**Kick-off: adjustable hand pipette, 100 to 1000 µL**

Our laboratory customers need a single-channel, air-displacement pipette for routine work with 1000 µL tips. Technicians use it for hours, gloved, some with small hands. It should rest on the hand without being squeezed. We plan 30,000 a year.

**Volume**
- Any volume from 100 to 1000 µL, in steps of 2 µL or finer, with the figure readable in use.
- ISO 8655-2: at most 8 µL systematic and 3 µL random error.
- A full tip must not drip within 20 s.
- After the measured volume, at least 100 µL more air clears the tip.
- Users can recalibrate by 20 µL each way, in steps of 2 µL or finer, but never by accident.

**Hand**
- Thumb travel at most 22 mm; force at most 12 N to deliver and 25 N to clear the tip.
- It must survive a 30 N thumb push, and 25 N when a tip is pushed on.
- Tips come off one-handed, untouched, with at most 25 N.
- At most 340 mm long with a tip, and 120 g.

**Tip fit (fixed)**
- The tip is 76 mm long, 8.6 mm across its collar, with a 7.4 mm mouth.
- Its seat is a cone 6.8 mm across the end, widening 0.07 mm per mm for 13 mm. The cone's end sits 9 mm inside the tip.
- Some makes seat up to 1.5 mm higher or lower; tip removal must adapt.

**Care**
- Wiped with 70% ethanol; autoclaved whole at 121 °C for 20 minutes.
- The lower end opens for cleaning without tools.

This is a mid-priced professional instrument: cost matters, but accuracy comes first. We have a toolroom, machining, plastics moulding, sheet-metal work and an assembly and calibration room. Suppliers cover castings, rubber, springs, extrusions, printing, coatings and standard hardware.

# The design

**What the thumb and the tip allow**

1. **A 9 mm piston with a 16 mm stroke.** Its area is 63.6 mm², so it sweeps 1018 µL. The extra 18 µL is for the air: a 60 mm column of water pulls about 600 Pa on some 3 mL of air, which stretches by about 17 µL. An 8 mm piston would need 20.3 mm, and with 3 mm to clear the tip that exceeds the 22 mm limit. A 10 mm piston shortens the stroke to 13 mm, but each 0.01 mm of error then costs 0.79 µL instead of 0.64.

2. **Load cases.** These are 30 N down on the button, 50 N mm of twist on it, 25 N on the ejector and 25 N up the tip cone. The return spring also pushes on the metering stop whenever the button is released.

**Where the volume is set**

3. **The upper end of the stroke moves; the lower end stays.** The spindle screws through a nut that cannot turn, and the nut rises against a fixed stop. Moving the lower stop instead would leave 14.4 mm x 63.6 mm² = 916 µL more air above the liquid at the 100 µL setting.

4. **A lead of 1.6 mm gives 100 µL a turn, and nine turns cover the range.** The thread's helix is about 6°, so the return spring's push does not turn it. Hard stops lie a quarter turn beyond each end.

5. **The frame carries the fixed stop.** It is PPS-GF40, which is stiff and stays so in the autoclave. The domed head guides the button, stops the ejector and snaps into the frame; it takes no metering load.

**Reading one microlitre**

6. **A counter, not a scale on the spindle.** One microlitre is only 0.016 mm of spindle travel. The spindle's 6 mm square slides through the units ring and turns it one to one, with 100 click teeth and a tick every 2 µL. The tens ring turns with it. Two carry pinions pass each full turn to the hundreds and thousands rings. The rings are PPSU, and tens and hundreds share one moulding.

**Two stops the thumb can tell apart**

7. **Two springs.** The return spring (0.7 mm wire, about 0.235 N/mm) gives 4.5 N at rest and 8.3 N at the first stop. There the piston's flange lands in a sleeve that the blow-out spring already loads with 9 N, so the thumb feels a step. Three millimetres on, the button lands on the frame. The springs then give 9.0 + 11.2 = 20 N, and seal drag adds an estimated 2 N.

8. **The seal is a thin PTFE lip backed by an O-ring.** The lip is bored 8.96 mm for the 9 mm piston. The ring's cord, thinned to 1.47 mm by stretch, sits in a 1.2 mm gap: 18% squeeze. Rubber running directly on the piston would drag more, and only 4.5 N returns it.

**Calibration that stays put**

9. **A fine nut shifts the first stop.** It has a 0.75 mm pitch and 48 teeth, so one tooth is 0.75 / 48 x 63.6 = 1 µL, with 48 µL each way. Re-indexing the counter on the square would give steps of 25 µL. A toothed slider locks the nut, and a stick-on seal hides both.

**Getting the tip off**

10. **A straight steel rod inside the handle, 13.3 mm behind the axis, pushes a collar and sleeve down 6 mm.** An outside arm would catch on gloves. The sleeve screws 2 mm each way in the collar to suit other tips, and two spring tongues hold it.

11. **The collar hooks on the rod by a bayonet.** Hold the ejector down, twist the collar and draw it off; the barrel then unscrews by hand with piston and seal.

**Making 30,000 a year**

- **Handle, head and buttons:** moulded in PP-GF30 with 0.5° draft. The handle's inside widens upward, so one long core leaves it.
- **Cap, window surround and calibration lock:** moulded in PP, which bends enough for snaps. The window is PC.
- **Barrel, piston, collar and sleeve:** moulded in PVDF. The tip cone is formed in one piece of steel, so no parting line crosses the seal. The piston's running face is turned afterwards.
- **Frame, nuts, stop sleeve, washer, counter base and pinions:** precision mouldings in PPS-GF40, with stop faces square to the pull.
- **Digit rings:** moulded in PPSU, with the figures printed on. The units ring's square hole is broached.
- **Spindle and ejector rod:** turned from drawn 303 bar. The spindle's square is the bar's own surface.
- **PTFE seal:** turned in one chucking. **Click spring:** blanked flat. **Calibration seal:** die cut.
- **Bought:** O-ring 9.5 x 1.5, 2 x 20 axle, screws and stop ring. Coil springs are wound to order.

**Order of assembly**

1. Put the calibration lock into the handle from inside.
2. On the bench, stack axle, rings and pinions on the counter base, indexed at 1000.
3. Run the nut to the spindle's shoulder and back a quarter turn. Enter the spindle in the units ring on the nearest flat.
4. Lay on the click spring, screw on the frame, and try the counter through its range.
5. Lower this unit into the handle and drive two screws.
6. Clip the stop ring on the ejector rod and insert it from below. Add its spring, the head and both buttons, then the button screw and cap.
7. Lift the calibration lock with a pin and screw in the calibration nut from below.
8. Stack seal, O-ring, washer, springs, stop sleeve and piston in the barrel, and screw it in.
9. Join sleeve and collar, and twist them onto the rod.
10. Fit window and surround. Leak test, weigh, calibrate, lock and seal.

**Check against the brief**

| Target | Verdict |
|---|---|
| 100 to 1000 µL, steps of 2 µL, readable | Range and steps met: 1 µL clicks. The printed figures aren't in the model yet; their legibility is to be tested |
| ISO 8655-2 | To be tested |
| No drip in 20 s | To be tested |
| 100 µL of clearing air | Met: 191 µL, and 143 µL at the worst end of calibration |
| Recalibration 20 µL each way | Steps met: 1 µL. Of 48 µL each way, the spindle's nearest flat can use 12.5; whether moulding scatter leaves 20 of the other 35 is to be tested |
| No accidental recalibration | Met: lock under a seal |
| Thumb travel 22 mm | Met: 19.4 mm with the dial at its end |
| 12 N and 25 N | About 10.3 and 22 N worked out; seal drag to be tested |
| 30 N push, 25 N on the cone | Push: about 11 MPa in the button's spokes and 1 MPa in the frame's tower, both low; the frame's deck and the cone to be tested |
| Tips off one-handed, 25 N | One-handed: met, by the thumb alone. About 18 N expected; the rod pushes 13.3 mm beside the tip's axis, so force and binding are to be tested |
| Tips 1.5 mm higher or lower | Met: 2 mm each way |
| Rests on the hand | A hook on the handle, reaching 43 mm behind the axis, hangs on the forefinger; small and gloved hands to be tested |
| 340 mm, 120 g | Met: 305 mm, about 100 g |
| Standard tip | Met by the given cone: 6.8 mm across the end, 0.07 mm per mm for 13 mm, 9 mm inside the tip |
| Ethanol, autoclave | Materials suit if the O-ring is a steam-resistant FKM grade, though repeated steam weakens the PC window; drift, the sleeve tongues' hold and the window's strength after cycles to be tested, with PPSU for the pane if it cracks |
| Opens without tools | Met as drawn: the collar's bayonet twists off, then the barrel's M19 x 1 thread unscrews |
| Cost | Not costed |

**Trade-offs I accept, and points still open**

- Play at the square and at the nut's keys adds up to about 2.5°, or 0.7 µL between display and stroke.
- The return spring lifts the fixed stop 15.8 mm ahead of the frame's screws, with 4.5 N at 1000 µL and 7.9 N at 100. The difference bends the deck by roughly 0.01 mm, about 0.6 µL.
- When a tip lets go, the ejector hits its stop and the collar tugs at the rod with an estimated 30 to 60 N. The hooks bear on only about 1.5 mm², so up to 40 MPa in PVDF. PVDF yields at about 50 MPa, so this stays open: the rod's head and the hooks need a larger bearing face, then an endurance test before release.
- The sleeve's tongues strain by about 1.5% at each click. Mould scatter and autoclaving can take up their small preload, so their steel is cut last. That cures only the scatter: their hold after autoclaving is still open, and higher ridges are needed if it fades.

design.py (build123d, millimetres) builds the pieces and their assembly, and ends with product, the parts list, where each made piece names the folder of its shop programs. Its other words: bodies: what moves as one, the first standing still; joins: how the copies of a body hold; joints: a tree, each at 0 in the pose drawn; stops: copies that meet at the end of a range; couples: gears, screws, belts and cables; followers: pushed along until they touch; springs: their two ends; order: each copy with the way it comes from, and how far; show: about six seconds of the product at work; stands: false if it is held, hung or bolted down; pushed: stays until it is moved on; bends: pressed aside as the other moves; limbs: a latch, tab or flap that bends as part of its piece; yearly: how many are made in a year; spec: the ratings, loads, sizes and flows of such a product; turn: leaves its place by turning. Part 1 of 2:

FILE: design.py
"""Adjustable single-channel micropipette, 100 to 1000 µL, set to 1000, with a tip on."""

from itertools import pairwise
from math import acos, cos, pi, radians, sin, tan

from build123d import *


# Names that end in _z are heights above the tip's orifice. The window faces -y, the hook +y.
draft = 0.5
lean = tan(radians(draft))
play = 0.1
shut_off, gate_room = 3.5, 0.6  # lean of faces where steel shuts on steel, and room for a gate's vestige
flank = 0.7  # rise of a barb's back in a millimetre, so that cap and head pull off
foot = (Align.CENTER, Align.CENTER, Align.MIN)

# Metering: 100 µL a turn; the piston sweeps 1.8% more, which the air cushion takes
piston_d, lead, stroke, blow_out, turns = 9, 1.6, 16, 3, 9
overrun = lead / 4  # the dial turns 25 µL past each end of the range
travel = stroke + blow_out

# Standard faces: tip 1000 and tip cone 1000
tip_h, tip_bore, cone_d, cone_taper, cone_h, cone_seat = 76, 7.4, 6.8, 0.07, 13, 9
barrel_z = tip_h - cone_seat

# Handle. Rows of the body: height, front radius, back
handle_z, handle_h, mouth_h, slope = 176.5, 96, 2.5, 12
seam_z = handle_z + handle_h
slope_y = -3
body_rows = [(0, 11, 17.3), (24, 11.6, 20), (48, 11.8, 21), (72, 11.6, 21), (handle_h, 11.1, 20.5)]
# Rows of the grip and hook: front y and z, back y and z, half width, nose, fullness in front and behind
grip_rows = [
    (-11.8, 2, 18.3, 2, 11.8, 11.8, 0, 0.3),
    (-12.4, 22, 21.2, 22, 12.4, 12.4, 0, 0.3),
    (-12.7, 45, 22.2, 45, 12.7, 12.7, 0, 0.3),
    (-12.5, 68, 22, 68, 12.5, 12.5, 0, 0.3),
    (-12.2, 86, 21.8, 82, 12.2, 12.2, 0, 0.3),
    (-11.8, 101, 22.2, 91, 11.9, 12, 0, 0.35),
    (5, 108, 25, 96.3, 11.2, 10, 0, 0.5),
    (22, 108, 29, 98.2, 10, 6.5, 0, 0.8),
    (32, 106, 32.5, 98.4, 9, 4.5, 0, 1),
    (41, 103.5, 36.8, 97, 8, 4.5, 0, 1),
    (46, 98, 39.5, 94.6, 6.6, 4.5, 0, 1),
    (47.5, 94, 40.6, 92.4, 4.6, 4.5, 0, 0.8),
    (48, 92.3, 41.5, 91.5, 2.5, 3, 0, 0.4),
    (48.5, 91.6, 44.5, 91.2, 1.5, 2, 0, 0),
]
grip_edge, hook_top = [(-4.8, 3.5), (-7.3, 48), (-6, handle_h)], [(36, 100.6), (43.4, 90)]
room_r, room_len, floor_z, web_z, wall, seat_r, well_y, well_r = 9.15, 10.2, 206.5, 192.5, 1.5, 8.25, 9.3, 7.8
deck_z, deck_t, deck_screws, screw_hole, pilot_hole, pilot_h = 235.3, 3, [(4.5, 15.8), (-4.5, 15.8)], 2.3, 1.75, 7.5
catch_y, catch_w, catch_len, catch_drop, catch, head_gate_up = 7, 2.8, 15, 1, 0.7, 3.2

# Window and calibration seal
window_z, window_w, window_h, window_r, face_r, ledge_r = 219.5, 10.2, 30, 1.5, 11.75, 10.4
pane_up, pane_w, pane_h, pane_bevel = 1.3, 6, 24.4, 15
label_z, label_w, label_h, label_r, label_t = 199, 11, 7.5, 11.4, 0.15
lock_z, lock_w, lock_h, lock_travel, lock_r, lock_t, wing_w, tail_w, pip_h = 197.1, 4.2, 2.4, 2.4, 9, 0.7, 7, 2.4, 8
barb_y = -7.3

# Plunger
button_z, button_h, button_r, flute_h, flutes = 275, 27, 7.15, 7, 30
cap_z, cap_r, cap_h, head_r, head_h = button_z + button_h, 7.2, 3, 11.05, 6.5
plug_r, bead_r, bead_drop, bead_arc, spoke_w = 5.4, 5, 7.5, 90, 2.5
stop_z, nut_r, nut_h, key_w, key_r, key_play, tower_r = 268.5, 4.5, 13, 2.5, 5.5, 0.12, 5.95
spindle_d, stub_d, stub_h, hub_d, relief_h, tapped_d, tapped_h = 6, 4, 8, 7, 2.4, 2, 6.8
square, square_r, square_play, square_z, nose_d, pin_d, pin_h, pin_lead = 6, 0.3, 0.06, 230, 5.8, 4.2, 4, (1, 1.7)
square_top_z, hub_z, head_z = stop_z - nut_h - overrun, stop_z + turns * lead + overrun, deck_z + deck_t

# Piston and seal. The spigot's growth with heat makes up for the handle's
piston_z, piston_h, piston_floor, piston_bore, piston_lead, centre_h = 168, 36, 3, (3.7, 4.5), (0.3, 0.8), 1
flange_d, flange_t, spigot_d, spigot_h, centring_d, centring_h = 13.2, 1.4, 7, 11, 9.9, 1.5
seal_z, seal_h, seal_bore, seal_relief, lip_d, lip_h, gland_d = 169.4, 2.6, piston_d - 0.04, (0.2, 0.5), 9.9, 2, 12.3
entry_h, entry_angle = 1, 20  # lead-in of the O-ring's bore, ISO 3601-2
entry_w, gland_z = entry_h * tan(radians(entry_angle)), seal_z + seal_h
o_ring_d, cord, washer_z, washer_t, washer_d, rim_h, guide_d = 9.5, 1.5, gland_z + entry_h, 0.8, 14.6, 1, 12.1
barrel_d, land_z, barrel_thread_z, barrel_top_z, waist_z, fine_pitch = 19, 179.5, 181.5, 188, 92, 1
flange_z, spindle_z, spring_z, lead_in = piston_z + piston_h - flange_t, piston_z + piston_h + spigot_h - pin_h, washer_z + washer_t, 0.3

# First stop. The calibration nut shifts it 1 µL a tooth, and 48 µL each way
calibrator_d, calibrator_pitch, trim, crown_z, crown_h, crown = 17, 0.75, 0.75, 198.6, 2.4, (8.05, 0.5, 48)
cup_t, cup_d, cup_bore = 1.2, 15.3, 13.5
cup_z, calibrator_z = flange_z - stroke - cup_t, barrel_top_z + trim

# Counter. Tens and units ring turn with the spindle as one dial, 00 to 90, with a tick for 2 µL and a click for 1
ring_r, drum_h, layer, ring_pitch, thousands_z, tens_z, units_h, ticks = 8, 3, 1.1, 5.2, 208.3, 219.9, 8.2, 50
tube_r, tube_bore, ring_play, key_h, clicks = 5.45, 8.6, 0.08, 2.6, (7.6, 0.2, 100)
module, wheel_teeth, pinion_teeth, wheel_tip, pinion_tip, shift, backlash = 0.75, 20, 8, 7.95, 3.75, 0.1, 0.08
axle_r, axle_angle, axle_d, axle_len, post_at, post_r = module * (wheel_teeth + pinion_teeth) / 2, 118, 2, 20, (4.6, 10), 2.2
click_z, click_t, click_w, click_len, click_nose, click_preload, peg_at, peg_d = 233.9, 0.4, 0.55, 10.6, 0.6, 0.4, (-0.9, 10.1), 1.5
hundreds_z, units_z, base_z, dial_top_z = tens_z - ring_pitch, tens_z + ring_pitch, thousands_z - wall, deck_z - 2 * play
axle_at, axle_z = (axle_r * cos(radians(axle_angle)), axle_r * sin(radians(axle_angle))), base_z + 1
pinion_z, tube_top_z = hundreds_z - 2 * layer + 2.5 * play, dial_top_z - key_h - 2 * play

# Ejector
eject, adjust, sleeve_z, shoulder_z, collar_z, notches, scallops = 6, 2, tip_h + 0.5, 135, 156.5, 16, 20
sleeve_d, band_z, band_h, collar_r, mouth_r, lug_y, lug_r, lug_t = 16, 162.5, 4, 10.05, 7.15, 8.6, 7.2, 2.2
wire_d, wire_hole, wire_y, wire_z, wire_top_z, stem_z, stem, pad_t = 2.5, 3, 13.3, handle_z + lug_t, 278, 266, (7, 5), 2.2
tongue_z, tongue_w, slit = 157.6, 4.5, 0.9
ridge_r, ridge_w, ridge_h, ridge_flank = 7.35, 1.1, 0.7, 35  # the tongues' click ridges, drawn free
rod_head_h, neck_d, neck_h, rod_lead = 1.5, 1.6, 2, 0.8
cheek_w, cheek_t, hook_h, throat, slot_w, slot_h = 5, 1.1, 1.6, 1.3, wire_d + 2 * play, rod_head_h + play  # the collar's bayonet
ring_groove, ring_t, stop_ring_z = (1.9, 0.55), 0.5, web_z - wall

# Coil springs: wire, outside, active coils, free length, fitted length
springs = {
    "Return spring": (0.7, 11.6, 7, 48, flange_z - spring_z),
    "Blow-out spring": (0.9, 14.2, 3.5, 23.5, cup_z - spring_z - rim_h),
    "Ejector spring": (0.5, 4.7, 20, 36, stem_z - head_z),
}


def profile(points, base=0):
    """Half section through (radius, height) points; a third number rounds that corner."""
    with BuildSketch(Plane.XZ) as half:
        Polygon(*[(r, z - base) for r, z, *_ in points], align=None)
        for r, z, radius in (p for p in points if len(p) == 3):
            fillet(half.vertices().sort_by_distance((r, z - base))[0], radius)
    return half.sketch


def level(z, base=0):
    return Plane.XY.offset(z - base)


def sloping(z):
    """A plane that rises backward from height z, as the top of the hook does."""
    return Plane(Pos(0, slope_y, z) * Rot(slope, 0, 0))


def egg(y0, z0, y1, z1, half, nose, full0, full1):
    """Section of the handle; fullness 0 is elliptic, 1 nearly square."""
    front, back = Vector(0, y0, z0), Vector(0, y1, z1)
    widest = front + (back - front).normalized() * nose
    ends = []
    for x, end, full in ((-half, front, full0), (half, back, full1)):
        p, q = 0.67 + 0.25 * full, 0.44 + 0.55 * full
        poles = [(1, 0), (1, p), (q, 1.6 - p / 2), (-q, 1.6 - p / 2), (-1, p), (-1, 0)]
        ends.append(Edge.make_bezier(*[widest + (x * a, 0, 0) + (end - widest) * b for a, b in poles]))
    return Face(Wire(ends))


def eased(rows):
    """Cuts the corners of a table of rows, so that a loft through it runs fair."""
    between = [[u + (v - u) * t for u, v in zip(a, b)] for a, b in pairwise(rows) for t in (0.25, 0.75)]
    return [rows[0], *between, rows[-1]]


def room(z, base, inset=0):
    """Outline of the handle's inside at height z."""
    with BuildSketch(level(z, base)) as outline, Locations((0, room_len / 2)):
        SlotCenterToCenter(room_len, 2 * (room_r + (z - floor_z) * lean - inset), rotation=90)
    return outline.sketch


def gear(z, teeth, turn, count=None, every=1):
    """Involute teeth of a ring or a carry pinion; the first points along turn."""
    pressure, count = radians(20), count or teeth // every
    x, tip_r, root_r = (shift, pinion_tip, axle_r - ring_r - 0.25) if teeth == pinion_teeth else (-shift, wheel_tip, axle_r - pinion_tip - 0.25)
    pitch_r = module * teeth / 2
    base_r = pitch_r * cos(pressure)

    def point(r, side):
        roll = acos(min(1, base_r / r))
        half = (pi / 2 + 2 * x * tan(pressure) - backlash / module) / teeth + tan(pressure) - pressure - tan(roll) + roll
        return r * cos(half), side * r * sin(half)

    with BuildSketch() as tooth:
        with BuildLine():
            a, b = [ThreePointArc(*[point(r, side) for r in (base_r, (base_r + tip_r) / 2, tip_r)]) for side in (1, -1)]
            Line(a @ 1, b @ 1)
            Polyline(a @ 0, point(root_r - 0.2, 1), point(root_r - 0.2, -1), b @ 0)
        make_face()
    with BuildSketch(level(z)) as wheel:
        Circle(root_r)
        with PolarLocations(0, count, turn, 360 * count * every / teeth):
            add(tooth.sketch)
    return wheel.sketch


def serrated(z, radius, depth, count):
    """A rim of V teeth, with a gap on each axis."""
    with BuildSketch(level(z)) as rim:
        Polygon(*[Vector(radius if k % 2 else radius - depth, 0).rotate(Axis.Z, 180 * k / count) for k in range(2 * count)], align=None)
    return rim.sketch


def tube_at(z):
    """Outer radius of the tube on which the digit rings run."""
    return tube_r - (z - thousands_z) * lean


def outside_of(radius, outline):
    """What an outline on the front plane covers of a shell from radius outward."""
    with BuildPart() as patch:
        extrude(outline, 13)
        Cylinder(radius, 400, mode=Mode.SUBTRACT)
    return patch.part


def grip_side():
    """The grip's front edge and the top of the hook, seen from the side."""
    with BuildSketch(Plane.YZ) as side:
        with BuildLine():
            edge = Spline(*grip_edge)
            rise = PolarLine((slope_y, handle_h), 25, slope)
            crest = Spline(rise @ 1, *hook_top, tangents=(rise % 1, (0.05, -1)))
            Polyline(crest @ 1, ((crest @ 1).X, (edge @ 0).Y), edge @ 0)
            Line(edge @ 1, rise @ 0)
        make_face()
        fillet(side.vertices().sort_by_distance(edge @ 0)[0], 4)
    return side.sketch


def handle_inside():
    """The room for counter and frame, and the well in which the ejector rod runs down."""
    floor, web, sill = floor_z - handle_z, web_z - handle_z, lock_z - handle_z
    with BuildPart() as inside:
        with BuildSketch(level(web)), Locations((0, well_y)):
            Circle(well_r)
        with BuildSketch(level(floor)), Locations((0, room_len)):
            Circle(room_r - 0.2)
        loft()
        with Locations((0, 0, web)):
            Cone(9.9, 9.7, floor - web, align=foot, mode=Mode.SUBTRACT)
        extrude(room(seam_z + 10, handle_z), floor_z - seam_z - 10, taper=draft)
        with Locations((0, 0, sill)):  # seat of the counter base
            Cone(seat_r, seat_r + (floor - sill) * lean, floor - sill, align=foot)
        with BuildSketch(level(floor)):  # track of the calibration lock
            Circle(room_r)
            Rectangle(wing_w + 4 * play, 2 * room_r, align=(Align.CENTER, Align.MAX), mode=Mode.INTERSECT)
        extrude(amount=sill - floor, taper=draft)
        with BuildSketch(level(floor)), PolarLocations(seat_r + 1.6, 2, -152, 124, endpoint=True):  # ribs under the frame's front
            Rectangle(3, 4.2)
        extrude(amount=deck_z - floor_z, taper=draft, mode=Mode.SUBTRACT)
        with BuildSketch(level(web)), Locations(Pos(*deck_screws[0]) * Rot(0, 0, 50) * Pos(1.5, 0)):  # bosses for its screws
            SlotCenterToCenter(3, 2 * (post_r + (deck_z - web_z) * lean))
            mirror(about=Plane.YZ)
        extrude(amount=deck_z - web_z, taper=draft, mode=Mode.SUBTRACT)
    return inside.part


def make_handle():
    web, sill = web_z - handle_z, lock_z - handle_z
    with BuildPart() as grip:
        loft([egg(*row) for row in eased(eased(grip_rows))])
        extrude(grip_side(), 20, both=True, mode=Mode.INTERSECT)
        skin = grip.faces().filter_by(GeomType.BSPLINE).edges()
        fillet([rim for rim in skin if skin.count(rim) == 1], 0.6)
    with BuildSketch(Plane.XZ) as opening, Locations((0, window_z - handle_z)):
        RectangleRounded(window_w + 2 * play, window_h + 2 * play, window_r + play)
        with Locations((0, -window_h / 2)):
            Ellipse(1.3, 0.7)  # pry notch
    with BuildSketch(Plane.XZ) as recess, Locations((0, label_z - handle_z)):
        Ellipse(label_w / 2 + 0.2, label_h / 2 + 0.2)
    with BuildPart() as handle:
        loft([egg(-r, z, back, z, r, r, 0, 0.3) for z, r, back in body_rows])
        fillet(handle.faces().sort_by(Axis.Z)[0].edges(), 0.4)
        add(grip.part)
        add(handle_inside(), mode=Mode.SUBTRACT)
        with Locations((0, 0, handle_h)):  # seat of the head
            Cylinder(head_r + 0.15, 10, align=foot, mode=Mode.SUBTRACT)
        with BuildSketch():  # mouth for the ejector collar and its lug
            Circle(collar_r + 0.15)
            with Locations((0, lug_y)):
                Circle(lug_r + 0.2)
        extrude(amount=mouth_h, mode=Mode.SUBTRACT)
        with BuildSketch():  # pocket for the collar's bayonet and the stop ring
            with Locations((0, lug_y)):
                Circle(lug_r + 0.2)
            Circle(barrel_d / 2 + 1.1, mode=Mode.SUBTRACT)
            split(bisect_by=Plane.XZ.offset(-barrel_d / 2), keep=Keep.BOTTOM)
        extrude(amount=web - wall, taper=draft, mode=Mode.SUBTRACT)
        # M19 x 1 for the barrel, M17 x 0.75 for the calibration nut, holes for the ejector rod and the screws
        Cylinder(barrel_d / 2, barrel_top_z - handle_z, align=foot, mode=Mode.SUBTRACT)
        Cylinder(barrel_d / 2 + play, barrel_thread_z - handle_z, align=foot, mode=Mode.SUBTRACT)
        Cylinder(calibrator_d / 2, sill, align=foot, mode=Mode.SUBTRACT)
        with Locations((0, wire_y)):
            Cylinder(wire_hole / 2, web, align=foot, mode=Mode.SUBTRACT)
        with Locations(*[(*at, deck_z - pilot_h - handle_z) for at in deck_screws]):
            Cylinder(pilot_hole / 2, pilot_h, align=foot, mode=Mode.SUBTRACT)
        # Window and seal; under them the calibration lock's slot and its two detent holes
        add([outside_of(ledge_r, opening.sketch), outside_of(label_r, recess.sketch)], mode=Mode.SUBTRACT)
        with BuildSketch(Plane.XZ.offset(6)):
            with Locations((0, window_z + pane_up - handle_z)):
                Rectangle(window_w + 2 * play, pane_h - 1)
            with Locations((0, sill + lock_h + lock_travel)):
                RectangleRounded(lock_w + 2 * play, lock_h + lock_travel + 0.9, 0.8, align=(Align.CENTER, Align.MAX))
            with Locations((0, sill + pip_h), (0, sill + pip_h + lock_travel)):
                Rectangle(tail_w + 4 * play, 1)
        extrude(amount=7, mode=Mode.SUBTRACT)
    return handle.part


def head_hollow():
    with BuildPart() as hollow:
        extrude(room(deck_z, head_z, play + 1), seam_z + 10 - deck_z, taper=draft)
        split(bisect_by=sloping(seam_z - head_z).offset(-2), keep=Keep.BOTTOM)
    return hollow.part


def make_head():
    seam, top = seam_z - head_z, sloping(seam_z - head_z)
    bore, arm, barb = button_r + 0.12, catch_y - catch_w, catch_y + play + catch
    with BuildPart() as head:
        extrude(room(seam_z + 10, head_z, play), deck_z - seam_z - 10, taper=draft)
        split(bisect_by=top, keep=Keep.BOTTOM)
        revolve(profile([(0, seam - 3), (9, seam - 3), (9, seam), (head_r, seam), (10.5, seam + 4.4, 5), (7.6, seam + head_h), (0, seam + head_h)]))
        add(head_hollow(), mode=Mode.SUBTRACT)
        with Locations((0, 0, seam - 6)):
            Cone(bore + 13 * lean, bore, 13, align=foot, mode=Mode.SUBTRACT)
        with BuildSketch(level(seam - 2)), Locations((0, wire_y)):
            SlotOverall(stem[0] + 0.5, stem[1] + 0.5)
        extrude(amount=10, taper=draft, mode=Mode.SUBTRACT)
        with Locations((0, head.part.bounding_box().max.Y, seam + head_gate_up)):  # pocket that sinks the gate
            Box(2 * room_r, 2 * gate_room, 1.8, mode=Mode.SUBTRACT)
        # The skirt stands on the frame and clears its screws; an arm on each side snaps in, and pulls out again
        with BuildSketch(Plane.YZ):
            Polygon((-12, 0), (arm - 1, 0), (arm - 1, catch_len), (arm, catch_len), (arm, -deck_t), (catch_y - play, -deck_t),
                    (barb, -catch_drop - catch), (barb, -catch_drop - catch * flank), (catch_y, play * flank - catch_drop), (catch_y, catch_len),
                    (catch_y + 1, catch_len), (catch_y + 1, 0), (12.8, 0), (12.8, 2.3), (22, 2.3), (22, -5), (-12, -5), align=None)
        extrude(amount=12, both=True, mode=Mode.SUBTRACT)
    return head.part


def frame_recesses():
    """Guide of the volume nut with two slots for its keys, and the ledges under which the head's arms catch."""
    stop, bore = stop_z - deck_z, nut_r + play
    with BuildPart() as recesses:
        Cone(bore + stop * lean, bore, stop, align=foot)
        with BuildSketch():
            Rectangle(2 * (tower_r + 0.4), key_w + key_play + 2 * stop * lean)
        extrude(amount=stop, taper=draft)
        for length, height in ((catch_w + 1.1, deck_t), (catch_w + 2.1, deck_t - catch_drop)):
            with Locations(*[(side * (room_r + 0.5), catch_y - catch_w - 1) for side in (1, -1)]):
                Box(3.2, length, height, align=(Align.CENTER, Align.MIN, Align.MIN))
    return recesses.part


def make_frame():
    """Tower with the fixed stop, on a deck that is screwed to the handle."""
    stop, pad, axle_boss = stop_z - deck_z, click_z + click_t - deck_z, pinion_z + 2 * ring_pitch + 1.5 * play - deck_z
    with BuildPart() as frame:
        extrude(room(deck_z, deck_z, 1.5 * play), deck_t, taper=draft)
        split(bisect_by=Plane.XZ.offset(room_r - gate_room + 2 * play), keep=Keep.BOTTOM)  # flat for the gate
        Cone(tower_r + deck_t * lean, tower_r - (stop + wall - deck_t) * lean, stop + wall, align=foot)
        with BuildSketch(), Locations(axle_at):
            Circle(post_r)
        extrude(amount=axle_boss, taper=draft)
        with BuildSketch():  # pads and peg for the click spring
            with Locations(post_at):
                Circle(post_r)
            with Locations(peg_at):
                Circle(peg_d - play)
        extrude(amount=pad)
        with Locations((*peg_at, pad - 1)):
            Cylinder(peg_d / 2, 1, align=foot)
        add(frame_recesses(), mode=Mode.SUBTRACT)
        Cylinder(hub_d / 2 + 0.15, stop + wall, align=foot, mode=Mode.SUBTRACT)
        with Locations((*axle_at, axle_boss)):
            Cylinder(axle_d / 2 + 0.02, axle_z + axle_len + 0.3 - deck_z - axle_boss, align=foot, mode=Mode.SUBTRACT)
            Cone(axle_d / 2 + lead_in, axle_d / 2, 2 * lead_in, align=foot, mode=Mode.SUBTRACT)
        with Locations(post_at, *deck_screws):
            Cylinder(screw_hole / 2, 2 * deck_t, mode=Mode.SUBTRACT)
        with Locations((0, wire_y)):
            Cylinder(wire_hole / 2, deck_t, align=foot, mode=Mode.SUBTRACT)
    return frame.part


def make_counter_base():
    """Carries rings and pinions, so that the counter is built, set and tried on the bench."""
    skirt, top, post_h = crown_z + trim - base_z, tube_top_z - base_z, click_z - base_z
    rim, bore = seat_r - play, tube_bore / 2
    with BuildPart() as base:
        with BuildSketch():
            Polygon((0, 0), post_at, axle_at, align=None)
            offset(amount=post_r + 0.3)
            with Locations((0, wire_y)):  # clears the ejector rod
                Circle(wire_hole / 2 + 0.6, mode=Mode.SUBTRACT)
        extrude(amount=wall)
        revolve(profile([(0, 0), (7.1, 0), (7.2, skirt), (rim - lead_in, skirt), (rim, skirt + 2 * lead_in), (rim - skirt * lean, 0), (rim - skirt * lean, wall),
                         (tube_r, wall), (tube_at(tube_top_z), top), (0, top)]))
        with Locations(axle_at):
            Cone(post_r, post_r - play, pinion_z - base_z, align=foot)
        with Locations(post_at):
            Cone(post_r + post_h * lean, post_r, post_h, align=foot)
            Cone(pilot_hole / 2 + 0.4, pilot_hole / 2 + 0.2, post_h - pilot_h, align=foot, mode=Mode.SUBTRACT)
            Cylinder(pilot_hole / 2, post_h, align=foot, mode=Mode.SUBTRACT)
        Cone(bore + top * lean, bore, top, align=foot, mode=Mode.SUBTRACT)
        with Locations((*axle_at, axle_z - base_z)):
            Cylinder(axle_d / 2 + 0.02, axle_len, align=foot, mode=Mode.SUBTRACT)
        with BuildSketch(level(skirt)), Locations((0, -rim)):  # way for the calibration lock
            Rectangle(tail_w + 1.4, 3)
        extrude(amount=wall - skirt, taper=draft, mode=Mode.SUBTRACT)
    return base.part


def bead_windows():
    """Three windows in the button's web, through which the mould forms the beads that hold the cap."""
    low, high, inner = stop_z + wall + travel - button_z - 1, button_h - bead_drop, bead_r - 0.5
    with BuildPart() as windows:
        revolve(profile([(inner - (high - low) * tan(radians(shut_off)), low), (plug_r + 0.2, low), (plug_r + 0.1, high), (inner, high)]))
        with BuildSketch(level(high)), PolarLocations(bead_r, 3, bead_arc / 2 + 60):  # spokes between them
            Rectangle(4, spoke_w)
        extrude(amount=low - high, taper=shut_off, mode=Mode.SUBTRACT)
    return windows.part


def make_plunger_button():
    web, hub, top_r = stop_z + wall + travel - button_z, hub_z - button_z, button_r - button_h * lean
    skirt_r, hub_r, mouth, bead = button_r - 1.05, hub_d / 2, plug_r + 0.07, button_h - bead_drop
    with BuildPart() as button:
        revolve(profile([
            (skirt_r, 0), (button_r, 0), (top_r, button_h), (mouth, button_h), (mouth - 11 * lean, web + 2),
            (hub_r, web + 2), (hub_r - 0.05, hub + stub_h + wall), (tapped_d / 2 + play, hub + stub_h + wall),
            (tapped_d / 2 + play, hub + stub_h), (stub_d / 2 - 0.02, hub + stub_h), (stub_d / 2 - 0.02, hub),
            (hub_r - (web - hub) * lean, hub), (hub_r, web), (skirt_r - web * lean, web)]))
        arc = revolve(profile([(bead_r, bead), (mouth + 0.3, bead), (mouth + 0.3, bead + 1.8), (bead_r, bead + 0.5)]), revolution_arc=bead_arc, mode=Mode.PRIVATE)
        with PolarLocations(0, 3):
            add(arc)
        add(bead_windows(), mode=Mode.SUBTRACT)
        with Locations((0, 0, button_h - flute_h)), PolarLocations(top_r + 0.22, flutes):
            Cone(0.35, 0.55, flute_h, align=foot, mode=Mode.SUBTRACT)
        with Locations((0, top_r, button_h)):  # nail notch
            Box(3.6, 4.4, 1.2, mode=Mode.SUBTRACT)
    return button.part


def cap_slits():
    """The gaps that part the cap's plug into four spring fingers."""
    with BuildPart() as gaps:
        with BuildSketch(level(-1)), PolarLocations(bead_r - 0.4, 4):
            Rectangle(2.6, 3)
        extrude(amount=-bead_drop - 1, taper=-draft)
    return gaps.part


def make_cap():
    stalk, barb = bead_r - play, bead_r + 0.35
    with BuildPart() as cap:
        with BuildSketch(Plane.XZ) as half:
            with BuildLine():
                dome = TangentArc((0, cap_h), (cap_r, 1.6), tangent=(1, 0))
                Polyline(dome @ 1, (cap_r, 0), (plug_r, 0), (plug_r, -1), (stalk, -1), (stalk, play * flank - bead_drop),
                         (barb, -bead_drop - (barb - bead_r) * flank), (barb, -bead_drop - 0.5), (stalk - 0.05, -bead_drop - 1.5),
                         (stalk - 0.85, -bead_drop - 1.5), (stalk - 1, 0.8), (0, cap_h - wall), dome @ 0)
            make_face()
            fillet(half.vertices().group_by(Axis.X)[-1], 0.7)
        revolve()
        add(cap_slits(), mode=Mode.SUBTRACT)
    return cap.part


def make_spindle():
    """From square bar: a nose on the piston, the square that turns the dial, the thread 6 x 1.6 and a knurled stub."""
    top, r, hole, nose_z = hub_z + stub_h, spindle_d / 2, 0.4 * tapped_d, spindle_z + pin_h
    with BuildPart() as spindle:
        with BuildSketch(level(square_z, spindle_z)):
            RectangleRounded(square, square, square_r)
        extrude(amount=square_top_z - square_z)
        revolve(profile([(0, square_z), (nose_d / 2, square_z), (nose_d / 2 + 2, square_z + 3), (nose_d / 2 + 2, top), (0, top)], spindle_z), mode=Mode.INTERSECT)
        revolve(profile([
            (0, spindle_z), (pin_d / 2 - pin_lead[0], spindle_z), (pin_d / 2, spindle_z + pin_lead[1]), (pin_d / 2, nose_z), (nose_d / 2, nose_z), (nose_d / 2, square_top_z),
            (stub_d / 2, square_top_z), (stub_d / 2, square_top_z + relief_h), (r, square_top_z + relief_h), (r, hub_z - 1),
            (stub_d / 2, hub_z), (stub_d / 2, top - 0.2), (stub_d / 2 - 0.2, top), (tapped_d / 2 + play, top), (tapped_d / 2, top - 0.17),
            (tapped_d / 2, top - tapped_h + 1), (hole, top - tapped_h + 1), (hole, top - tapped_h), (0, top - tapped_h - 0.48)], spindle_z))
    return spindle.part


def make_volume_nut():
    with BuildPart() as nut:
        Cone(nut_r + nut_h * lean, nut_r, nut_h, align=foot)
        with BuildSketch():
            Rectangle(2 * (key_r + nut_h * lean), key_w + 2 * nut_h * lean)
        extrude(amount=nut_h, taper=draft)
        Cylinder(spindle_d / 2, nut_h, align=foot, mode=Mode.SUBTRACT)
    return nut.part


def make_thousands_ring():
    height = hundreds_z - 2 * layer - thousands_z
    with BuildPart() as ring:
        Cone(ring_r, ring_r - height * lean, height, align=foot)
        extrude(gear(height, wheel_teeth, axle_angle + 9), layer)
        Cone(tube_r + ring_play, tube_at(hundreds_z - layer) + ring_play, height + layer, align=foot, mode=Mode.SUBTRACT)
    return ring.part


def make_hundreds_ring():
    """Also the tens ring. The drum locks a pinion's long teeth, until two carry teeth and the notch between them turn it a quarter."""
    ahead, root_r = axle_angle + 18, axle_r - pinion_tip - 0.25
    with BuildPart() as ring:
        Cylinder(ring_r, drum_h, align=foot)
        extrude(gear(drum_h, wheel_teeth, axle_angle + 9), layer)
        extrude(gear(0, wheel_teeth, ahead - 9, count=2), play - layer)
        with BuildSketch(level(-layer)), PolarLocations(0, 1, ahead):
            Polygon((root_r, -0.45), (ring_r + play, -1), (ring_r + play, 1), (root_r, 0.45), align=None)
        extrude(amount=2 * layer + 2 * play, mode=Mode.SUBTRACT)
        with Locations((0, 0, -layer)):
            Cylinder(root_r - play, layer, align=foot)
            Cone(tube_at(hundreds_z - layer) + ring_play, tube_at(tens_z - layer) + ring_play, ring_pitch, align=foot, mode=Mode.SUBTRACT)
    return ring.part


def make_units_ring(stock=0):
    """With stock: the moulding, whose square hole is then broached to the spindle."""
    top, dog_r = dial_top_z - units_z, 7.35
    with BuildPart() as ring:
        Cone(ring_r, ring_r - 2 * units_h * lean, units_h, align=foot)
        for count, length in ((ticks, 2.8), (10, 4.6)):
            with BuildSketch(level(units_h)), PolarLocations(ring_r, count, -90):
                Rectangle(0.7, 0.35)
            extrude(amount=-length, taper=2 * draft, mode=Mode.SUBTRACT)
        # Click teeth, four dogs that stand between the tens ring's teeth, and the bore
        extrude(serrated(units_h, *clicks), top - units_h)
        with Locations((0, 0, play - 2 * layer)), PolarLocations(dog_r, 4, axle_angle):
            Cylinder(0.55, 2 * layer - play, align=foot)
        with Locations((0, 0, -layer)):
            Cylinder(dog_r, layer, align=foot)
            Cone(tube_at(units_z - layer) + ring_play, tube_at(dial_top_z - key_h) + ring_play, top + layer - key_h, align=foot, mode=Mode.SUBTRACT)
        with BuildSketch():
            RectangleRounded(square + square_play - stock, square + square_play - stock, square_r)
        extrude(amount=top, mode=Mode.SUBTRACT)
    return ring.part


def make_carry_pinion():
    """Eight teeth, of which every second is long and lies against the drum above."""
    teeth_h = 2 * layer - 5 * play
    with BuildPart() as pinion:
        extrude(gear(0, pinion_teeth, axle_angle), teeth_h)
        extrude(gear(teeth_h, pinion_teeth, axle_angle + 45, every=2), layer)
        Cone(post_r - play, post_r - 2 * play, ring_pitch, align=foot)
        Cylinder(axle_d / 2 + 0.05, ring_pitch, align=foot, mode=Mode.SUBTRACT)
    return pinion.part


def click_outline():
    """Corners of the click spring, with their radii: an arm that bends in its own plane, drawn free, 0.4 into the units ring."""
    radius, depth, count = clicks
    tip, spread = radius - depth - click_preload, click_nose * pi * radius / count / depth
    inner, outer, back, eye, tail = tip + click_nose, tip + click_nose + click_w, post_at[1] + 2.3, post_at[0] + 2.3, peg_at[0] - 1.5
    return [(tip, 0, 0.2), (inner, -spread, 0.2), (outer, -spread, 0.2), (outer, back, 0.8), (2.4, back, 0.8), (1.6, peg_at[1] + 1.5, 0.8),
            (tail, peg_at[1] + 1.5, 1), (tail, peg_at[1] - 1.5, 1), (1.6, peg_at[1] - 1.5, 0.8), (2.4, post_at[1] - 2.3, 0.8),
            (eye, post_at[1] - 2.3, 1), (eye, click_len, 0.3), (inner, click_len, 0.3), (inner, spread, 0.3)]


def make_click_spring():
    with BuildPart() as leaf:
        with BuildSketch() as blank:
            Polygon(*[(x, y) for x, y, _ in click_outline()], align=None)
            for x, y, radius in click_outline():
                fillet(blank.vertices().sort_by_distance((x, y))[0], radius)
            for at, d in ((post_at, screw_hole), (peg_at, peg_d + 0.05)):
                with Locations(at):
                    Circle(d / 2, mode=Mode.SUBTRACT)
        extrude(amount=click_t)
    return leaf.part


def make_barrel():
    """Tip cone 1000 below, cylinder and seal seat above, M19 x 1 at the top."""
    cone_r, shank_z, step_z = (cone_d + cone_h * cone_taper) / 2, barrel_z + cone_h, band_z + band_h + adjust
    bore_r, waist_r, gland_r, washer_r, cup_r = piston_d / 2 + 0.15, 2, gland_d / 2, washer_d / 2 + 0.05, cup_d / 2 + play
    with BuildPart() as barrel:
        revolve(profile([
            (cone_d / 2, barrel_z), (cone_r, shank_z), (cone_r + 61.5 * lean, 141.5), (5.5, 144), (5.5 + 25 * lean, step_z),
            (7.5, step_z), (7.55, washer_z - 1.3), (8.3, washer_z - 1.3), (8.4, land_z),
            (barrel_d / 2, land_z), (barrel_d / 2, barrel_top_z), (cup_r + 0.15, barrel_top_z), (cup_r, land_z + 1.5), (washer_r + 0.15, land_z + 1),
            (washer_r, washer_z), (gland_r + entry_w, washer_z, 0.2), (gland_r, gland_z, 0.5), (gland_r, seal_z), (bore_r + 24 * lean, seal_z),
            (bore_r, piston_z - travel - 1.5), (waist_r + 52 * lean, 143.5), (waist_r, waist_z), (waist_r + 25 * lean, barrel_z)], barrel_z))
        split(bisect_by=Plane.XZ.offset(gate_room - barrel_d / 2))  # flat down to the thread's root, for the gate
    return barrel.part


def make_piston(stock=0):
    """With stock: the drafted moulding, which is turned to size on a centre. A step under the flange centres the return spring."""
    r, flange, top = piston_d / 2, piston_h - flange_t, piston_h + spigot_h
    step = flange - centring_h
    moulded = [(0, 0), (r + stock, 0), (r + stock + step * lean, step)]
    turned = [(0, centre_h), (centre_h * tan(radians(30)), 0), (r - piston_lead[0], 0), (r, piston_lead[1]), (r, step)]
    with BuildPart() as piston:
        revolve(profile([
            *(moulded if stock else turned), (centring_d / 2, step), (centring_d / 2, flange), (flange_d / 2, flange),
            (flange_d / 2, piston_h - lead_in), (flange_d / 2 - lead_in, piston_h), (spigot_d / 2, piston_h),
            (spigot_d / 2 - spigot_h * lean, top), (piston_bore[1] / 2, top), (piston_bore[0] / 2, piston_floor), (0, piston_floor)]))
    return piston.part


def make_seal_sleeve():
    """It stands on its flange; the thin lip is stretched over the piston, and the O-ring keeps it there."""
    r, rim, flange = seal_bore / 2, gland_d / 2 - play, seal_h - lip_h
    with BuildPart() as sleeve:
        revolve(profile([(r, seal_relief[1]), (r + seal_relief[0], 0), (rim, 0), (rim, flange), (lip_d / 2, flange), (lip_d / 2, seal_h), (r, seal_h)]))
    return sleeve.part


def make_seal_washer():
    """Its nose keeps the O-ring below the lead-in; its rim holds the return spring clear of the piston, and seats the blow-out spring."""
    bore, nose, top = piston_d / 2 + 0.15, gland_d / 2 - play, washer_t + rim_h
    with BuildPart() as washer:
        revolve(profile([
            (bore, -entry_h), (nose, -entry_h), (nose + entry_w, 0), (washer_d / 2, 0),
            (washer_d / 2, top), (guide_d / 2 + play, top), (guide_d / 2, washer_t), (bore, washer_t)]))
        split(bisect_by=Plane.YZ.offset(washer_d / 2 + play - gate_room), keep=Keep.BOTTOM)  # flat for the gate
    return washer.part


def make_stop_sleeve():
    """The first stop; its mouth leads the piston's flange in, and its bore guides the return spring."""
    height, bore, mouth = calibrator_z - cup_z, guide_d / 2, cup_bore / 2 + play
    with BuildPart() as cup:
        revolve(profile([
            (bore + 0.15, 0), (cup_d / 2, 0), (cup_d / 2 + height * lean, height), (mouth + lead_in, height), (mouth, height - 2 * lead_in),
            (cup_bore / 2, cup_t), (bore + play, cup_t), (bore, cup_t - lead_in), (bore, lead_in)]))
    return cup.part


def make_calibration_nut():
    """Screwed in by two slots below; trimmed through the handle's slot by a pin in its crown."""
    top, bore = crown_z - calibrator_z, flange_d / 2 + 0.12
    with BuildPart() as nut:
        Cylinder(calibrator_d / 2, top - crown_h, align=foot)
        extrude(serrated(top - crown_h, *crown), crown_h)
        revolve(profile([(0, 0), (bore + top * lean, 0), (bore, top - 2 * lead_in), (bore + 0.2, top), (0, top)]), mode=Mode.SUBTRACT)
        Box(calibrator_d + 1, 1.6, 1.2, align=foot, mode=Mode.SUBTRACT)
    return nut.part


def make_calibration_lock():
    """A slider, shut in behind the handle's wall. Down, three teeth hold the nut's crown; its tail clicks in at both ends."""
    inner, pip = lock_r - lock_t, lock_r + 0.45
    behind = (Align.CENTER, Align.MAX, Align.MIN)
    with BuildPart() as lock:
        revolve(profile([(inner, 0), (lock_r, 0), (lock_r, pip_h - 0.7), (pip, pip_h - 0.15), (pip, pip_h + 0.15), (lock_r, pip_h + 0.6), (inner, pip_h + 0.6)]))
        with BuildSketch(Plane.XZ):
            Rectangle(wing_w, lock_h, align=(Align.CENTER, Align.MIN))
            Rectangle(tail_w, pip_h + 1, align=(Align.CENTER, Align.MIN))
        extrude(amount=label_r, mode=Mode.INTERSECT)
        with Locations((0, 1 - inner)):
            Box(3.1, 1.2, lock_h, align=behind)
        extrude(serrated(0, crown[0] + 0.05, *crown[1:]), lock_h, mode=Mode.SUBTRACT)
        with BuildSketch(Plane.XZ.offset(inner + 0.2)), Locations((0, lock_h / 2)):
            RectangleRounded(lock_w, lock_h, 0.8)
        extrude(amount=label_r - gate_room - inner - 0.2)
        with Locations((0, gate_room - label_r, lock_h / 2)):  # hole for the pin that slides it
            Cylinder(0.5, 3, rotation=(90, 0, 0), mode=Mode.SUBTRACT)
    return lock.part


def make_calibration_seal():
    with BuildSketch(Plane.XZ) as outline:
        Ellipse(label_w / 2, label_h / 2)
    with BuildPart() as label:
        add(outside_of(label_r, outline.sketch))
        Cylinder(label_r + label_t, label_h + 1, mode=Mode.INTERSECT)
    return label.part


def bevelled(gap):
    """The window's outline, wider inward so that the surround holds it."""
    with BuildPart() as block:
        with BuildSketch(Plane.XZ.offset(9)), Locations((0, pane_up)):
            RectangleRounded(pane_w + 1.3 + gap, pane_h + 1.3 + gap, 1.6)
        extrude(amount=3.2, taper=pane_bevel)
    return block.part


def make_window():
    with BuildPart() as pane:
        add(bevelled(0))
        Cylinder(face_r, window_h, mode=Mode.INTERSECT)
        Cylinder(ledge_r, window_h, mode=Mode.SUBTRACT)
    return pane.part


def make_window_surround():
    x = window_w / 2
    with BuildSketch(Plane.XZ) as outline:
        RectangleRounded(window_w, window_h, window_r)
    with BuildPart() as surround:
        add(outside_of(ledge_r, outline.sketch))
        Cylinder(face_r, window_h + 1, mode=Mode.INTERSECT)
        add(bevelled(play), mode=Mode.SUBTRACT)
        with BuildSketch(Plane.XZ.offset(face_r - 0.3)), Locations((0, window_h / 2 - 0.6)):
            RegularPolygon(0.8, 3, rotation=-90)  # index mark
        extrude(amount=1, mode=Mode.SUBTRACT)
        with BuildSketch():  # snap legs
            Polygon((x - 0.9, -10), (x, -10), (x, barb_y - 0.4), (x + 0.55, barb_y - 0.03), (x + 0.55, barb_y + 0.1), (x, barb_y + 0.6), (x - 0.8, barb_y + 0.1), align=None)
            mirror(about=Plane.YZ)
        extrude(amount=2.5, both=True)
    return surround.part


def make_ejector_button():
    pad = sloping(seam_z + eject - stem_z)
    with BuildPart() as button:
        with BuildSketch(pad) as plan:
            Polygon((-8, 11), (8, 11), (7, 34), (-7, 34), align=None)
            fillet(plan.vertices().group_by(Axis.Y)[-1], 6)
            with Locations((0, 3)):
                Circle(11.6, mode=Mode.SUBTRACT)  # clears the head
            fillet(plan.vertices().group_by(Axis.Y)[0], 0.8)
        extrude(amount=pad_t)
        fillet(button.faces().filter_by(pad).edges(), 0.7)
        with BuildSketch(level(pad.origin.Z + 4.5)), Locations((0, wire_y)):
            SlotOverall(stem[0] + 0.2, stem[1] + 0.2)
        extrude(amount=-pad.origin.Z - 4.5, taper=draft)
        with Locations((0, wire_y)):
            Cylinder(wire_d / 2 - 0.01, wire_top_z - stem_z, align=foot, mode=Mode.SUBTRACT)
    return button.part


def make_ejector_rod():
    """A square-shouldered head for the collar's bayonet and a groove for the stop ring below, a knurl for the button above."""
    r, neck, groove, top, ring = wire_d / 2, neck_d / 2, ring_groove[0] / 2, wire_top_z - wire_z, stop_ring_z - wire_z
    with BuildPart() as rod:
        revolve(profile([
            (0, 0), (neck, 0), (r, rod_lead), (r, rod_head_h), (neck, rod_head_h), (neck, rod_head_h + neck_h), (r, rod_head_h + neck_h + rod_lead),
            (r, ring - ring_groove[1]), (groove, ring - ring_groove[1]), (groove, ring), (r, ring), (r, top - rod_lead), (neck, top), (0, top)]))
    return rod.part


def make_ejector_collar():
    lug, top = handle_z - collar_z, wire_z - collar_z
    low, high = band_z - adjust - collar_z, band_z + band_h + adjust - collar_z
    with BuildPart() as bayonet:  # two cheeks hook over the rod's head and click on its neck; with the ejector held down, they twist off
        with BuildSketch(level(top - 0.9)):
            with Locations((0, wire_y - slot_w / 2 - cheek_t)):
                Rectangle(cheek_w, lug_r, align=(Align.CENTER, Align.MIN))
            with Locations((0, lug_y)):
                Circle(lug_r, mode=Mode.INTERSECT)
        extrude(amount=0.9 + slot_h + hook_h, taper=draft)
        chamfer(bayonet.faces().sort_by(Axis.Z)[-1].edges(), 0.5)
        with Locations((0, wire_y, top)):
            Box(cheek_w, slot_w, slot_h, align=foot, mode=Mode.SUBTRACT)
            Box(cheek_w, throat, slot_h + hook_h, align=foot, mode=Mode.SUBTRACT)
            Cylinder(neck_d / 2 + 0.05, slot_h + hook_h, align=foot, mode=Mode.SUBTRACT)
    with BuildPart() as collar:
        with BuildSketch(Plane.XZ) as half:
            with BuildLine():
                side = Spline((8.3, 0), (9.3, 4.5), (9.85, 11.5), (collar_r, lug))
                Polyline(side @ 1, (10, top - 0.9), (9.5, top), (0, top), (0, 0), side @ 0)
            make_face()
            fillet(half.vertices().sort_by_distance(side @ 0)[0], 0.6)
        revolve()
        with Locations((0, lug_y)):  # chamfered like the rim, to find the handle's mouth
            add(revolve(profile([(0, lug), (lug_r, lug), (lug_r, top - 0.9), (lug_r - 0.5, top), (0, top)]), mode=Mode.PRIVATE))
        add(bayonet.part)
        # M16 x 1 for the sleeve, and scallops in which its ridges click
        revolve(profile([(0, 0), (mouth_r + 0.05, 0), (mouth_r, low), (sleeve_d / 2, low), (sleeve_d / 2, high), (8.7, high), (8.8, top), (0, top)]), mode=Mode.SUBTRACT)
        with PolarLocations(mouth_r - 0.5, scallops):
            Cone(0.95, 0.9, low, align=foot, mode=Mode.SUBTRACT)
    return collar.part


def make_ejector_sleeve():
    top, neck_r, ridge_base = band_z + band_h, 6.95, ridge_w + 2 * ridge_h / tan(radians(ridge_flank))
    with BuildPart() as sleeve:
        revolve(profile([
            (3.93, sleeve_z), (4.75, sleeve_z, 0.3), (4.75 + 58.5 * lean, shoulder_z, 1.5), (neck_r - 25 * lean, shoulder_z + 2.3, 3),
            (neck_r, band_z), (sleeve_d / 2, band_z), (sleeve_d / 2, top), (5.8 + 27 * lean, top),
            (5.8, shoulder_z + 4.5), (3.93 + 60 * lean, shoulder_z + 1)], sleeve_z))
        with Locations((0, 0, shoulder_z + 2.3 - sleeve_z)), PolarLocations(6.75, notches):
            Cylinder(0.65, 6, rotation=(0, 14, 0), mode=Mode.SUBTRACT)
        # Two spring tongues, each with a ridge that presses on both edges of a scallop in the collar
        with BuildSketch(Plane.YZ.offset(ridge_r - ridge_h)), Locations((0, collar_z + adjust - sleeve_z)):
            Rectangle(ridge_base, ridge_base)
        mirror(extrude(amount=ridge_h, taper=90 - ridge_flank), about=Plane.YZ)
        with BuildSketch(Plane.YZ), Locations((0, band_z - sleeve_z)):
            Rectangle(tongue_w + 2 * slit, band_z - tongue_z + slit, align=(Align.CENTER, Align.MAX))
            Rectangle(tongue_w, band_z - tongue_z, align=(Align.CENTER, Align.MAX), mode=Mode.SUBTRACT)
        extrude(amount=sleeve_d, both=True, mode=Mode.SUBTRACT)
    return sleeve.part


def make_tip():
    """Tip 1000."""
    with BuildPart() as tip:
        revolve(profile([
            (0.4, 0), (0.7, 0), (2.1, 11), (3.63, 52), (3.76, 53), (3.87, tip_h - 12), (4.2, tip_h - 12), (4.3, tip_h),
            (tip_bore / 2, tip_h), ((tip_bore - cone_h * cone_taper) / 2, tip_h - cone_h), (3.13, 52), (1.65, 11)]))
    return tip.part


def make_spring(name):
    wire, outside, _, _, fitted = springs[name]
    with BuildPart() as spring:
        Cylinder(outside / 2, fitted, align=foot)
        Cylinder(outside / 2 - wire, fitted, align=foot, mode=Mode.SUBTRACT)
    return spring.part


def make_o_ring():
    with BuildPart() as ring:
        Torus((o_ring_d + cord) / 2, cord / 2)
    return ring.part


def make_axle():
    with BuildPart() as pin:
        Cylinder(axle_d / 2, axle_len, align=foot)
        chamfer(pin.edges().filter_by(GeomType.CIRCLE), 0.2)
    return pin.part


def make_screw():
    with BuildPart() as screw:
        revolve(profile([(0, -9.5), (0.2, -9.5), (1.1, -7.75), (1.1, 0), (2.1, 0), (2.1, 1.05), (1.4, 1.8), (0, 1.8)]))
    return screw.part


def make_button_screw():
    with BuildPart() as screw:
        revolve(profile([(0, -6), (0.75, -6), (1, -5.75), (1, 0), (2, 0), (2, 0.7), (1.2, 1.6), (0, 1.6)]))
    return screw.part


def make_stop_ring():
    with BuildPart() as ring:
        with BuildSketch():
            Circle(2.25)
            Circle(ring_groove[0] / 2, mode=Mode.SUBTRACT)
            Rectangle(3, 1.55, align=(Align.MIN, Align.CENTER), mode=Mode.SUBTRACT)
        extrude(amount=ring_t)
    return ring.part

if __name__ == "__main__":
    pinion, digit_ring, screw = make_carry_pinion(), make_hundreds_ring(), make_screw()
    assembly = Compound(children=[
        Pos(0, 0, handle_z) * make_handle(),  # Handle-1
        Pos(0, 0, head_z) * make_head(),  # Head-1
        Pos(0, 0, deck_z) * make_frame(),  # Frame-1
        Pos(0, 0, base_z) * make_counter_base(),  # Counter base-1
        Pos(0, 0, button_z) * make_plunger_button(),  # Plunger button-1
        Pos(0, 0, cap_z) * make_cap(),  # Cap-1
        Pos(0, 0, spindle_z) * make_spindle(),  # Spindle-1
        Pos(0, 0, hub_z + stub_h + wall) * make_button_screw(),  # Button screw-1
        Pos(0, 0, stop_z - nut_h) * make_volume_nut(),  # Volume nut-1
        Pos(0, 0, thousands_z) * make_thousands_ring(),  # Thousands ring-1
        Pos(0, 0, hundreds_z) * digit_ring,  # Hundreds ring-1
        Pos(0, 0, tens_z) * digit_ring,  # Tens ring-1
        Pos(0, 0, units_z) * make_units_ring(),  # Units ring-1
        *[Pos(*axle_at, pinion_z + k * ring_pitch) * pinion for k in range(2)],  # Carry pinion
        Pos(*axle_at, axle_z) * make_axle(),  # Axle-1
        Pos(0, 0, click_z) * make_click_spring(),  # Click spring-1
        *[Pos(*at, head_z) * screw for at in (post_at, *deck_screws)],  # Screw
        Pos(0, 0, barrel_z) * make_barrel(),  # Barrel-1
        Pos(0, 0, piston_z) * make_piston(),  # Piston-1
        Pos(0, 0, seal_z) * make_seal_sleeve(),  # Seal sleeve-1
        Pos(0, 0, gland_z - lip_h / 2) * make_o_ring(),  # O-ring-1
        Pos(0, 0, washer_z) * make_seal_washer(),  # Seal washer-1
        Pos(0, 0, spring_z) * make_spring("Return spring"),  # Return spring-1
        Pos(0, 0, spring_z + rim_h) * make_spring("Blow-out spring"),  # Blow-out spring-1
        Pos(0, 0, cup_z) * make_stop_sleeve(),  # Stop sleeve-1
        Pos(0, 0, calibrator_z) * make_calibration_nut(),  # Calibration nut-1
        Pos(0, 0, lock_z) * make_calibration_lock(),  # Calibration lock-1
        Pos(0, 0, label_z) * make_calibration_seal(),  # Calibration seal-1
        Pos(0, 0, window_z) * make_window(),  # Window-1
        Pos(0, 0, window_z) * make_window_surround(),  # Window surround-1
        Pos(0, 0, stem_z) * make_ejector_button(),  # Ejector button-1
        Pos(0, wire_y, wire_z) * make_ejector_rod(),  # Ejector rod-1
        Pos(0, wire_y, stop_ring_z - ring_t) * make_stop_ring(),  # Stop ring-1
        Pos(0, wire_y, head_z) * make_spring("Ejector spring"),  # Ejector spring-1
        Pos(0, 0, collar_z) * make_ejector_collar(),  # Ejector collar-1
        Pos(0, 0, sleeve_z) * make_ejector_sleeve(),  # Ejector sleeve-1
        Pos(0, 0, 0) * make_tip(),  # Tip-1
    ])


def made(material, finish, *names, **more):
    return {name: {"folder": name.lower().replace(" ", "_").replace("-", "_"), "material": material, "finish": finish, **more} for name in names}


def thread(male, d, pitch, z0, z1, base):
    return [{"male": male, "d": d, "pitch": pitch, "from": [0, 0, z0 - base], "to": [0, 0, z1 - base]}]


def joint(name, kind, moves, z, at=(0, 0), on="handle", **more):
    """All joints lie along the pipette's axis; positive is down, or clockwise seen from above."""
    return {"name": name, "type": kind, "on": on, "moves": moves, "at": [*at, z], "axis": [0, 0, -1], **more}


def put(way, distance, *copies):
    return [{"put": [copy], "from": way, "travel": distance} for copy in copies]


def act(name, moved, to, grip, at, by, curve):
    return {"act": name, "joint": moved, "from": 0, "to": to, "grip": grip, "at": at, "hold": "Handle-1", "by": by, "curve": curve, "source": "worked"}


grey, blue, black, natural, steel = "#d4d7d8 plastic", "#0b4ea2 plastic", "#1c1c1c plastic", "#b8a98a plastic", "stainless steel"
up, down, front, seal = [0, 0, 1], [0, 0, -1], [0, -1, 0], ["Seal sleeve-1", "Piston-1"]
tongues = {"right tongue": 1, "left tongue": -1}
dial_ends, trim_turn = [-360 * overrun / lead, 360 * (turns + overrun / lead)], 360 * trim / calibrator_pitch
threads = {
    "Handle": thread(False, barrel_d, fine_pitch, barrel_thread_z, barrel_top_z, handle_z)
    + thread(False, calibrator_d, calibrator_pitch, barrel_top_z, lock_z, handle_z),
    "Barrel": thread(True, barrel_d, fine_pitch, barrel_thread_z, barrel_top_z, barrel_z),
    "Calibration nut": thread(True, calibrator_d, calibrator_pitch, calibrator_z, crown_z - crown_h, calibrator_z),
    "Ejector collar": thread(False, sleeve_d, fine_pitch, band_z - adjust, band_z + band_h + adjust, collar_z),
    "Ejector sleeve": thread(True, sleeve_d, fine_pitch, band_z, band_z + band_h, sleeve_z),
    "Spindle": thread(True, spindle_d, lead, square_top_z + relief_h, hub_z, spindle_z),
    "Volume nut": thread(False, spindle_d, lead, 0, nut_h, 0),
}
pieces = {
    **made("PP-GF30", grey, "Handle", "Head", "Plunger button", "Ejector button"),
    **made("PP", blue, "Cap", "Window surround"),
    **made("PP", grey, "Calibration lock"),
    **made("PC", "clear", "Window"),
    **made("PP", "white plastic", "Calibration seal", flexible=True),
    **made("PVDF", grey, "Barrel", "Piston", "Ejector collar", "Ejector sleeve"),
    **made("PTFE", "white plastic", "Seal sleeve"),
    **made("PPS-GF40", natural, "Frame", "Volume nut", "Stop sleeve", "Seal washer", "Calibration nut"),
    **made("PPSU", black, "Thousands ring", "Hundreds ring", "Units ring"),
    **made("PPSU", black, "Tens ring", folder="hundreds_ring"),
    **made("PPS-GF40", black, "Counter base", "Carry pinion"),
    **made("stainless steel 303", steel, "Spindle", "Ejector rod"),
    **made("stainless steel 304", steel, *springs),  # spring-hard wire
    **made("stainless spring steel 301", steel, "Click spring", flexible=True),
    **made("PP medical", "clear", "Tip"),  # a consumable, moulded in far larger numbers than the pipette
    "O-ring": {"bought": "ORING 9.5x1.5", "material": "rubber FKM"},
    "Axle": {"bought": "ISO2338 2x20", "material": "stainless steel 303"},
    "Screw": {"bought": "TAPPING 2.2x9.5", "material": "stainless steel 304"},
    "Button screw": {"bought": "ISO7045 M2x6", "material": "stainless steel 304"},
    "Stop ring": {"bought": "DIN6799 1.9", "material": "stainless spring steel 301"},
}

product = {
    "name": "Adjustable single-channel micropipette, 100 to 1000 µL",
    "yearly": 30000,
    "stands": False,
    "pieces": {name: {**piece, "threads": threads[name]} if name in threads else piece for name, piece in pieces.items()},
    "bodies": {
        "handle": ["Handle-1"],  # the barrel unscrews for cleaning once the ejector collar is twisted off; it stands fixed
        "nut": ["Volume nut-1"],
        "plunger": ["Spindle-1", "Plunger button-1", "Button screw-1", "Cap-1"],  # the cap is free to turn
        "piston": ["Piston-1"],
        "calibration lock": ["Calibration lock-1"],
        "calibration nut": ["Calibration nut-1"],
        "stop sleeve": ["Stop sleeve-1", "Blow-out spring-1"],
        "dial": ["Units ring-1", "Tens ring-1"],
        "upper pinion": ["Carry pinion-2"],
        "hundreds ring": ["Hundreds ring-1"],
        "lower pinion": ["Carry pinion-1"],
        "thousands ring": ["Thousands ring-1"],
        "ejector": ["Ejector button-1", "Ejector rod-1", "Stop ring-1", "Ejector collar-1"],
        "sleeve": ["Ejector sleeve-1"],
        "tip": ["Tip-1"],
    },
    "joins": [
        ["Head-1", "Frame-1", "snap"],
        ["Window surround-1", "Handle-1", "snap"],
        ["Cap-1", "Plunger button-1", "snap"],
        ["Ejector collar-1", "Ejector rod-1", "snap"],
        ["Stop ring-1", "Ejector rod-1", "snap"],
        ["Calibration seal-1", "Handle-1", "glue"],  # self-adhesive, and peeled off to recalibrate
        # These two bite on knurls, which are drawn plain
        ["Plunger button-1", "Spindle-1", "press"],
        ["Ejector button-1", "Ejector rod-1", "press"],
    ],
    "joints": [
        # The return spring lifts it through piston and spindle; each turn of the volume takes one lead off its range
        joint("plunge", "slide", "nut", stop_z, range=[0, travel], holds_by="hand"),
        joint("volume", "screw", "plunger", stop_z, on="nut", pitch=lead, range=dial_ends, holds_by=["Click spring-1", "Units ring-1"]),
        joint("piston", "slide", "piston", seal_z, range=[-overrun, travel]),
        joint("unlock", "slide", "calibration lock", lock_z, (0, -lock_r), range=[-lock_travel, 0], holds_by=["Calibration lock-1", "Handle-1"]),
        joint("calibration", "screw", "calibration nut", calibrator_z, pitch=calibrator_pitch, range=[-trim_turn, trim_turn],
              after={"unlock": -lock_travel}, holds_by=["Calibration lock-1", "Calibration nut-1"]),
        joint("blow-out", "slide", "stop sleeve", cup_z, on="calibration nut", range=[0, blow_out]),
        joint("dial", "hinge", "dial", units_z),
        joint("first carry", "hinge", "upper pinion", pinion_z + ring_pitch, axle_at),
        joint("hundreds", "hinge", "hundreds ring", hundreds_z),
        joint("second carry", "hinge", "lower pinion", pinion_z, axle_at),
        joint("thousands", "hinge", "thousands ring", thousands_z),
        joint("eject", "slide", "ejector", deck_z, (0, wire_y), range=[0, eject]),
        joint("ejector height", "screw", "sleeve", band_z, on="ejector", pitch=fine_pitch,
              range=[-360 * adjust / fine_pitch, 360 * adjust / fine_pitch], holds_by=["Ejector sleeve-1", "Ejector collar-1"]),
        joint("tip", "slide", "tip", tip_h, range=[0, 30], loose=True, holds_by=["Tip-1", "Barrel-1"]),
    ],
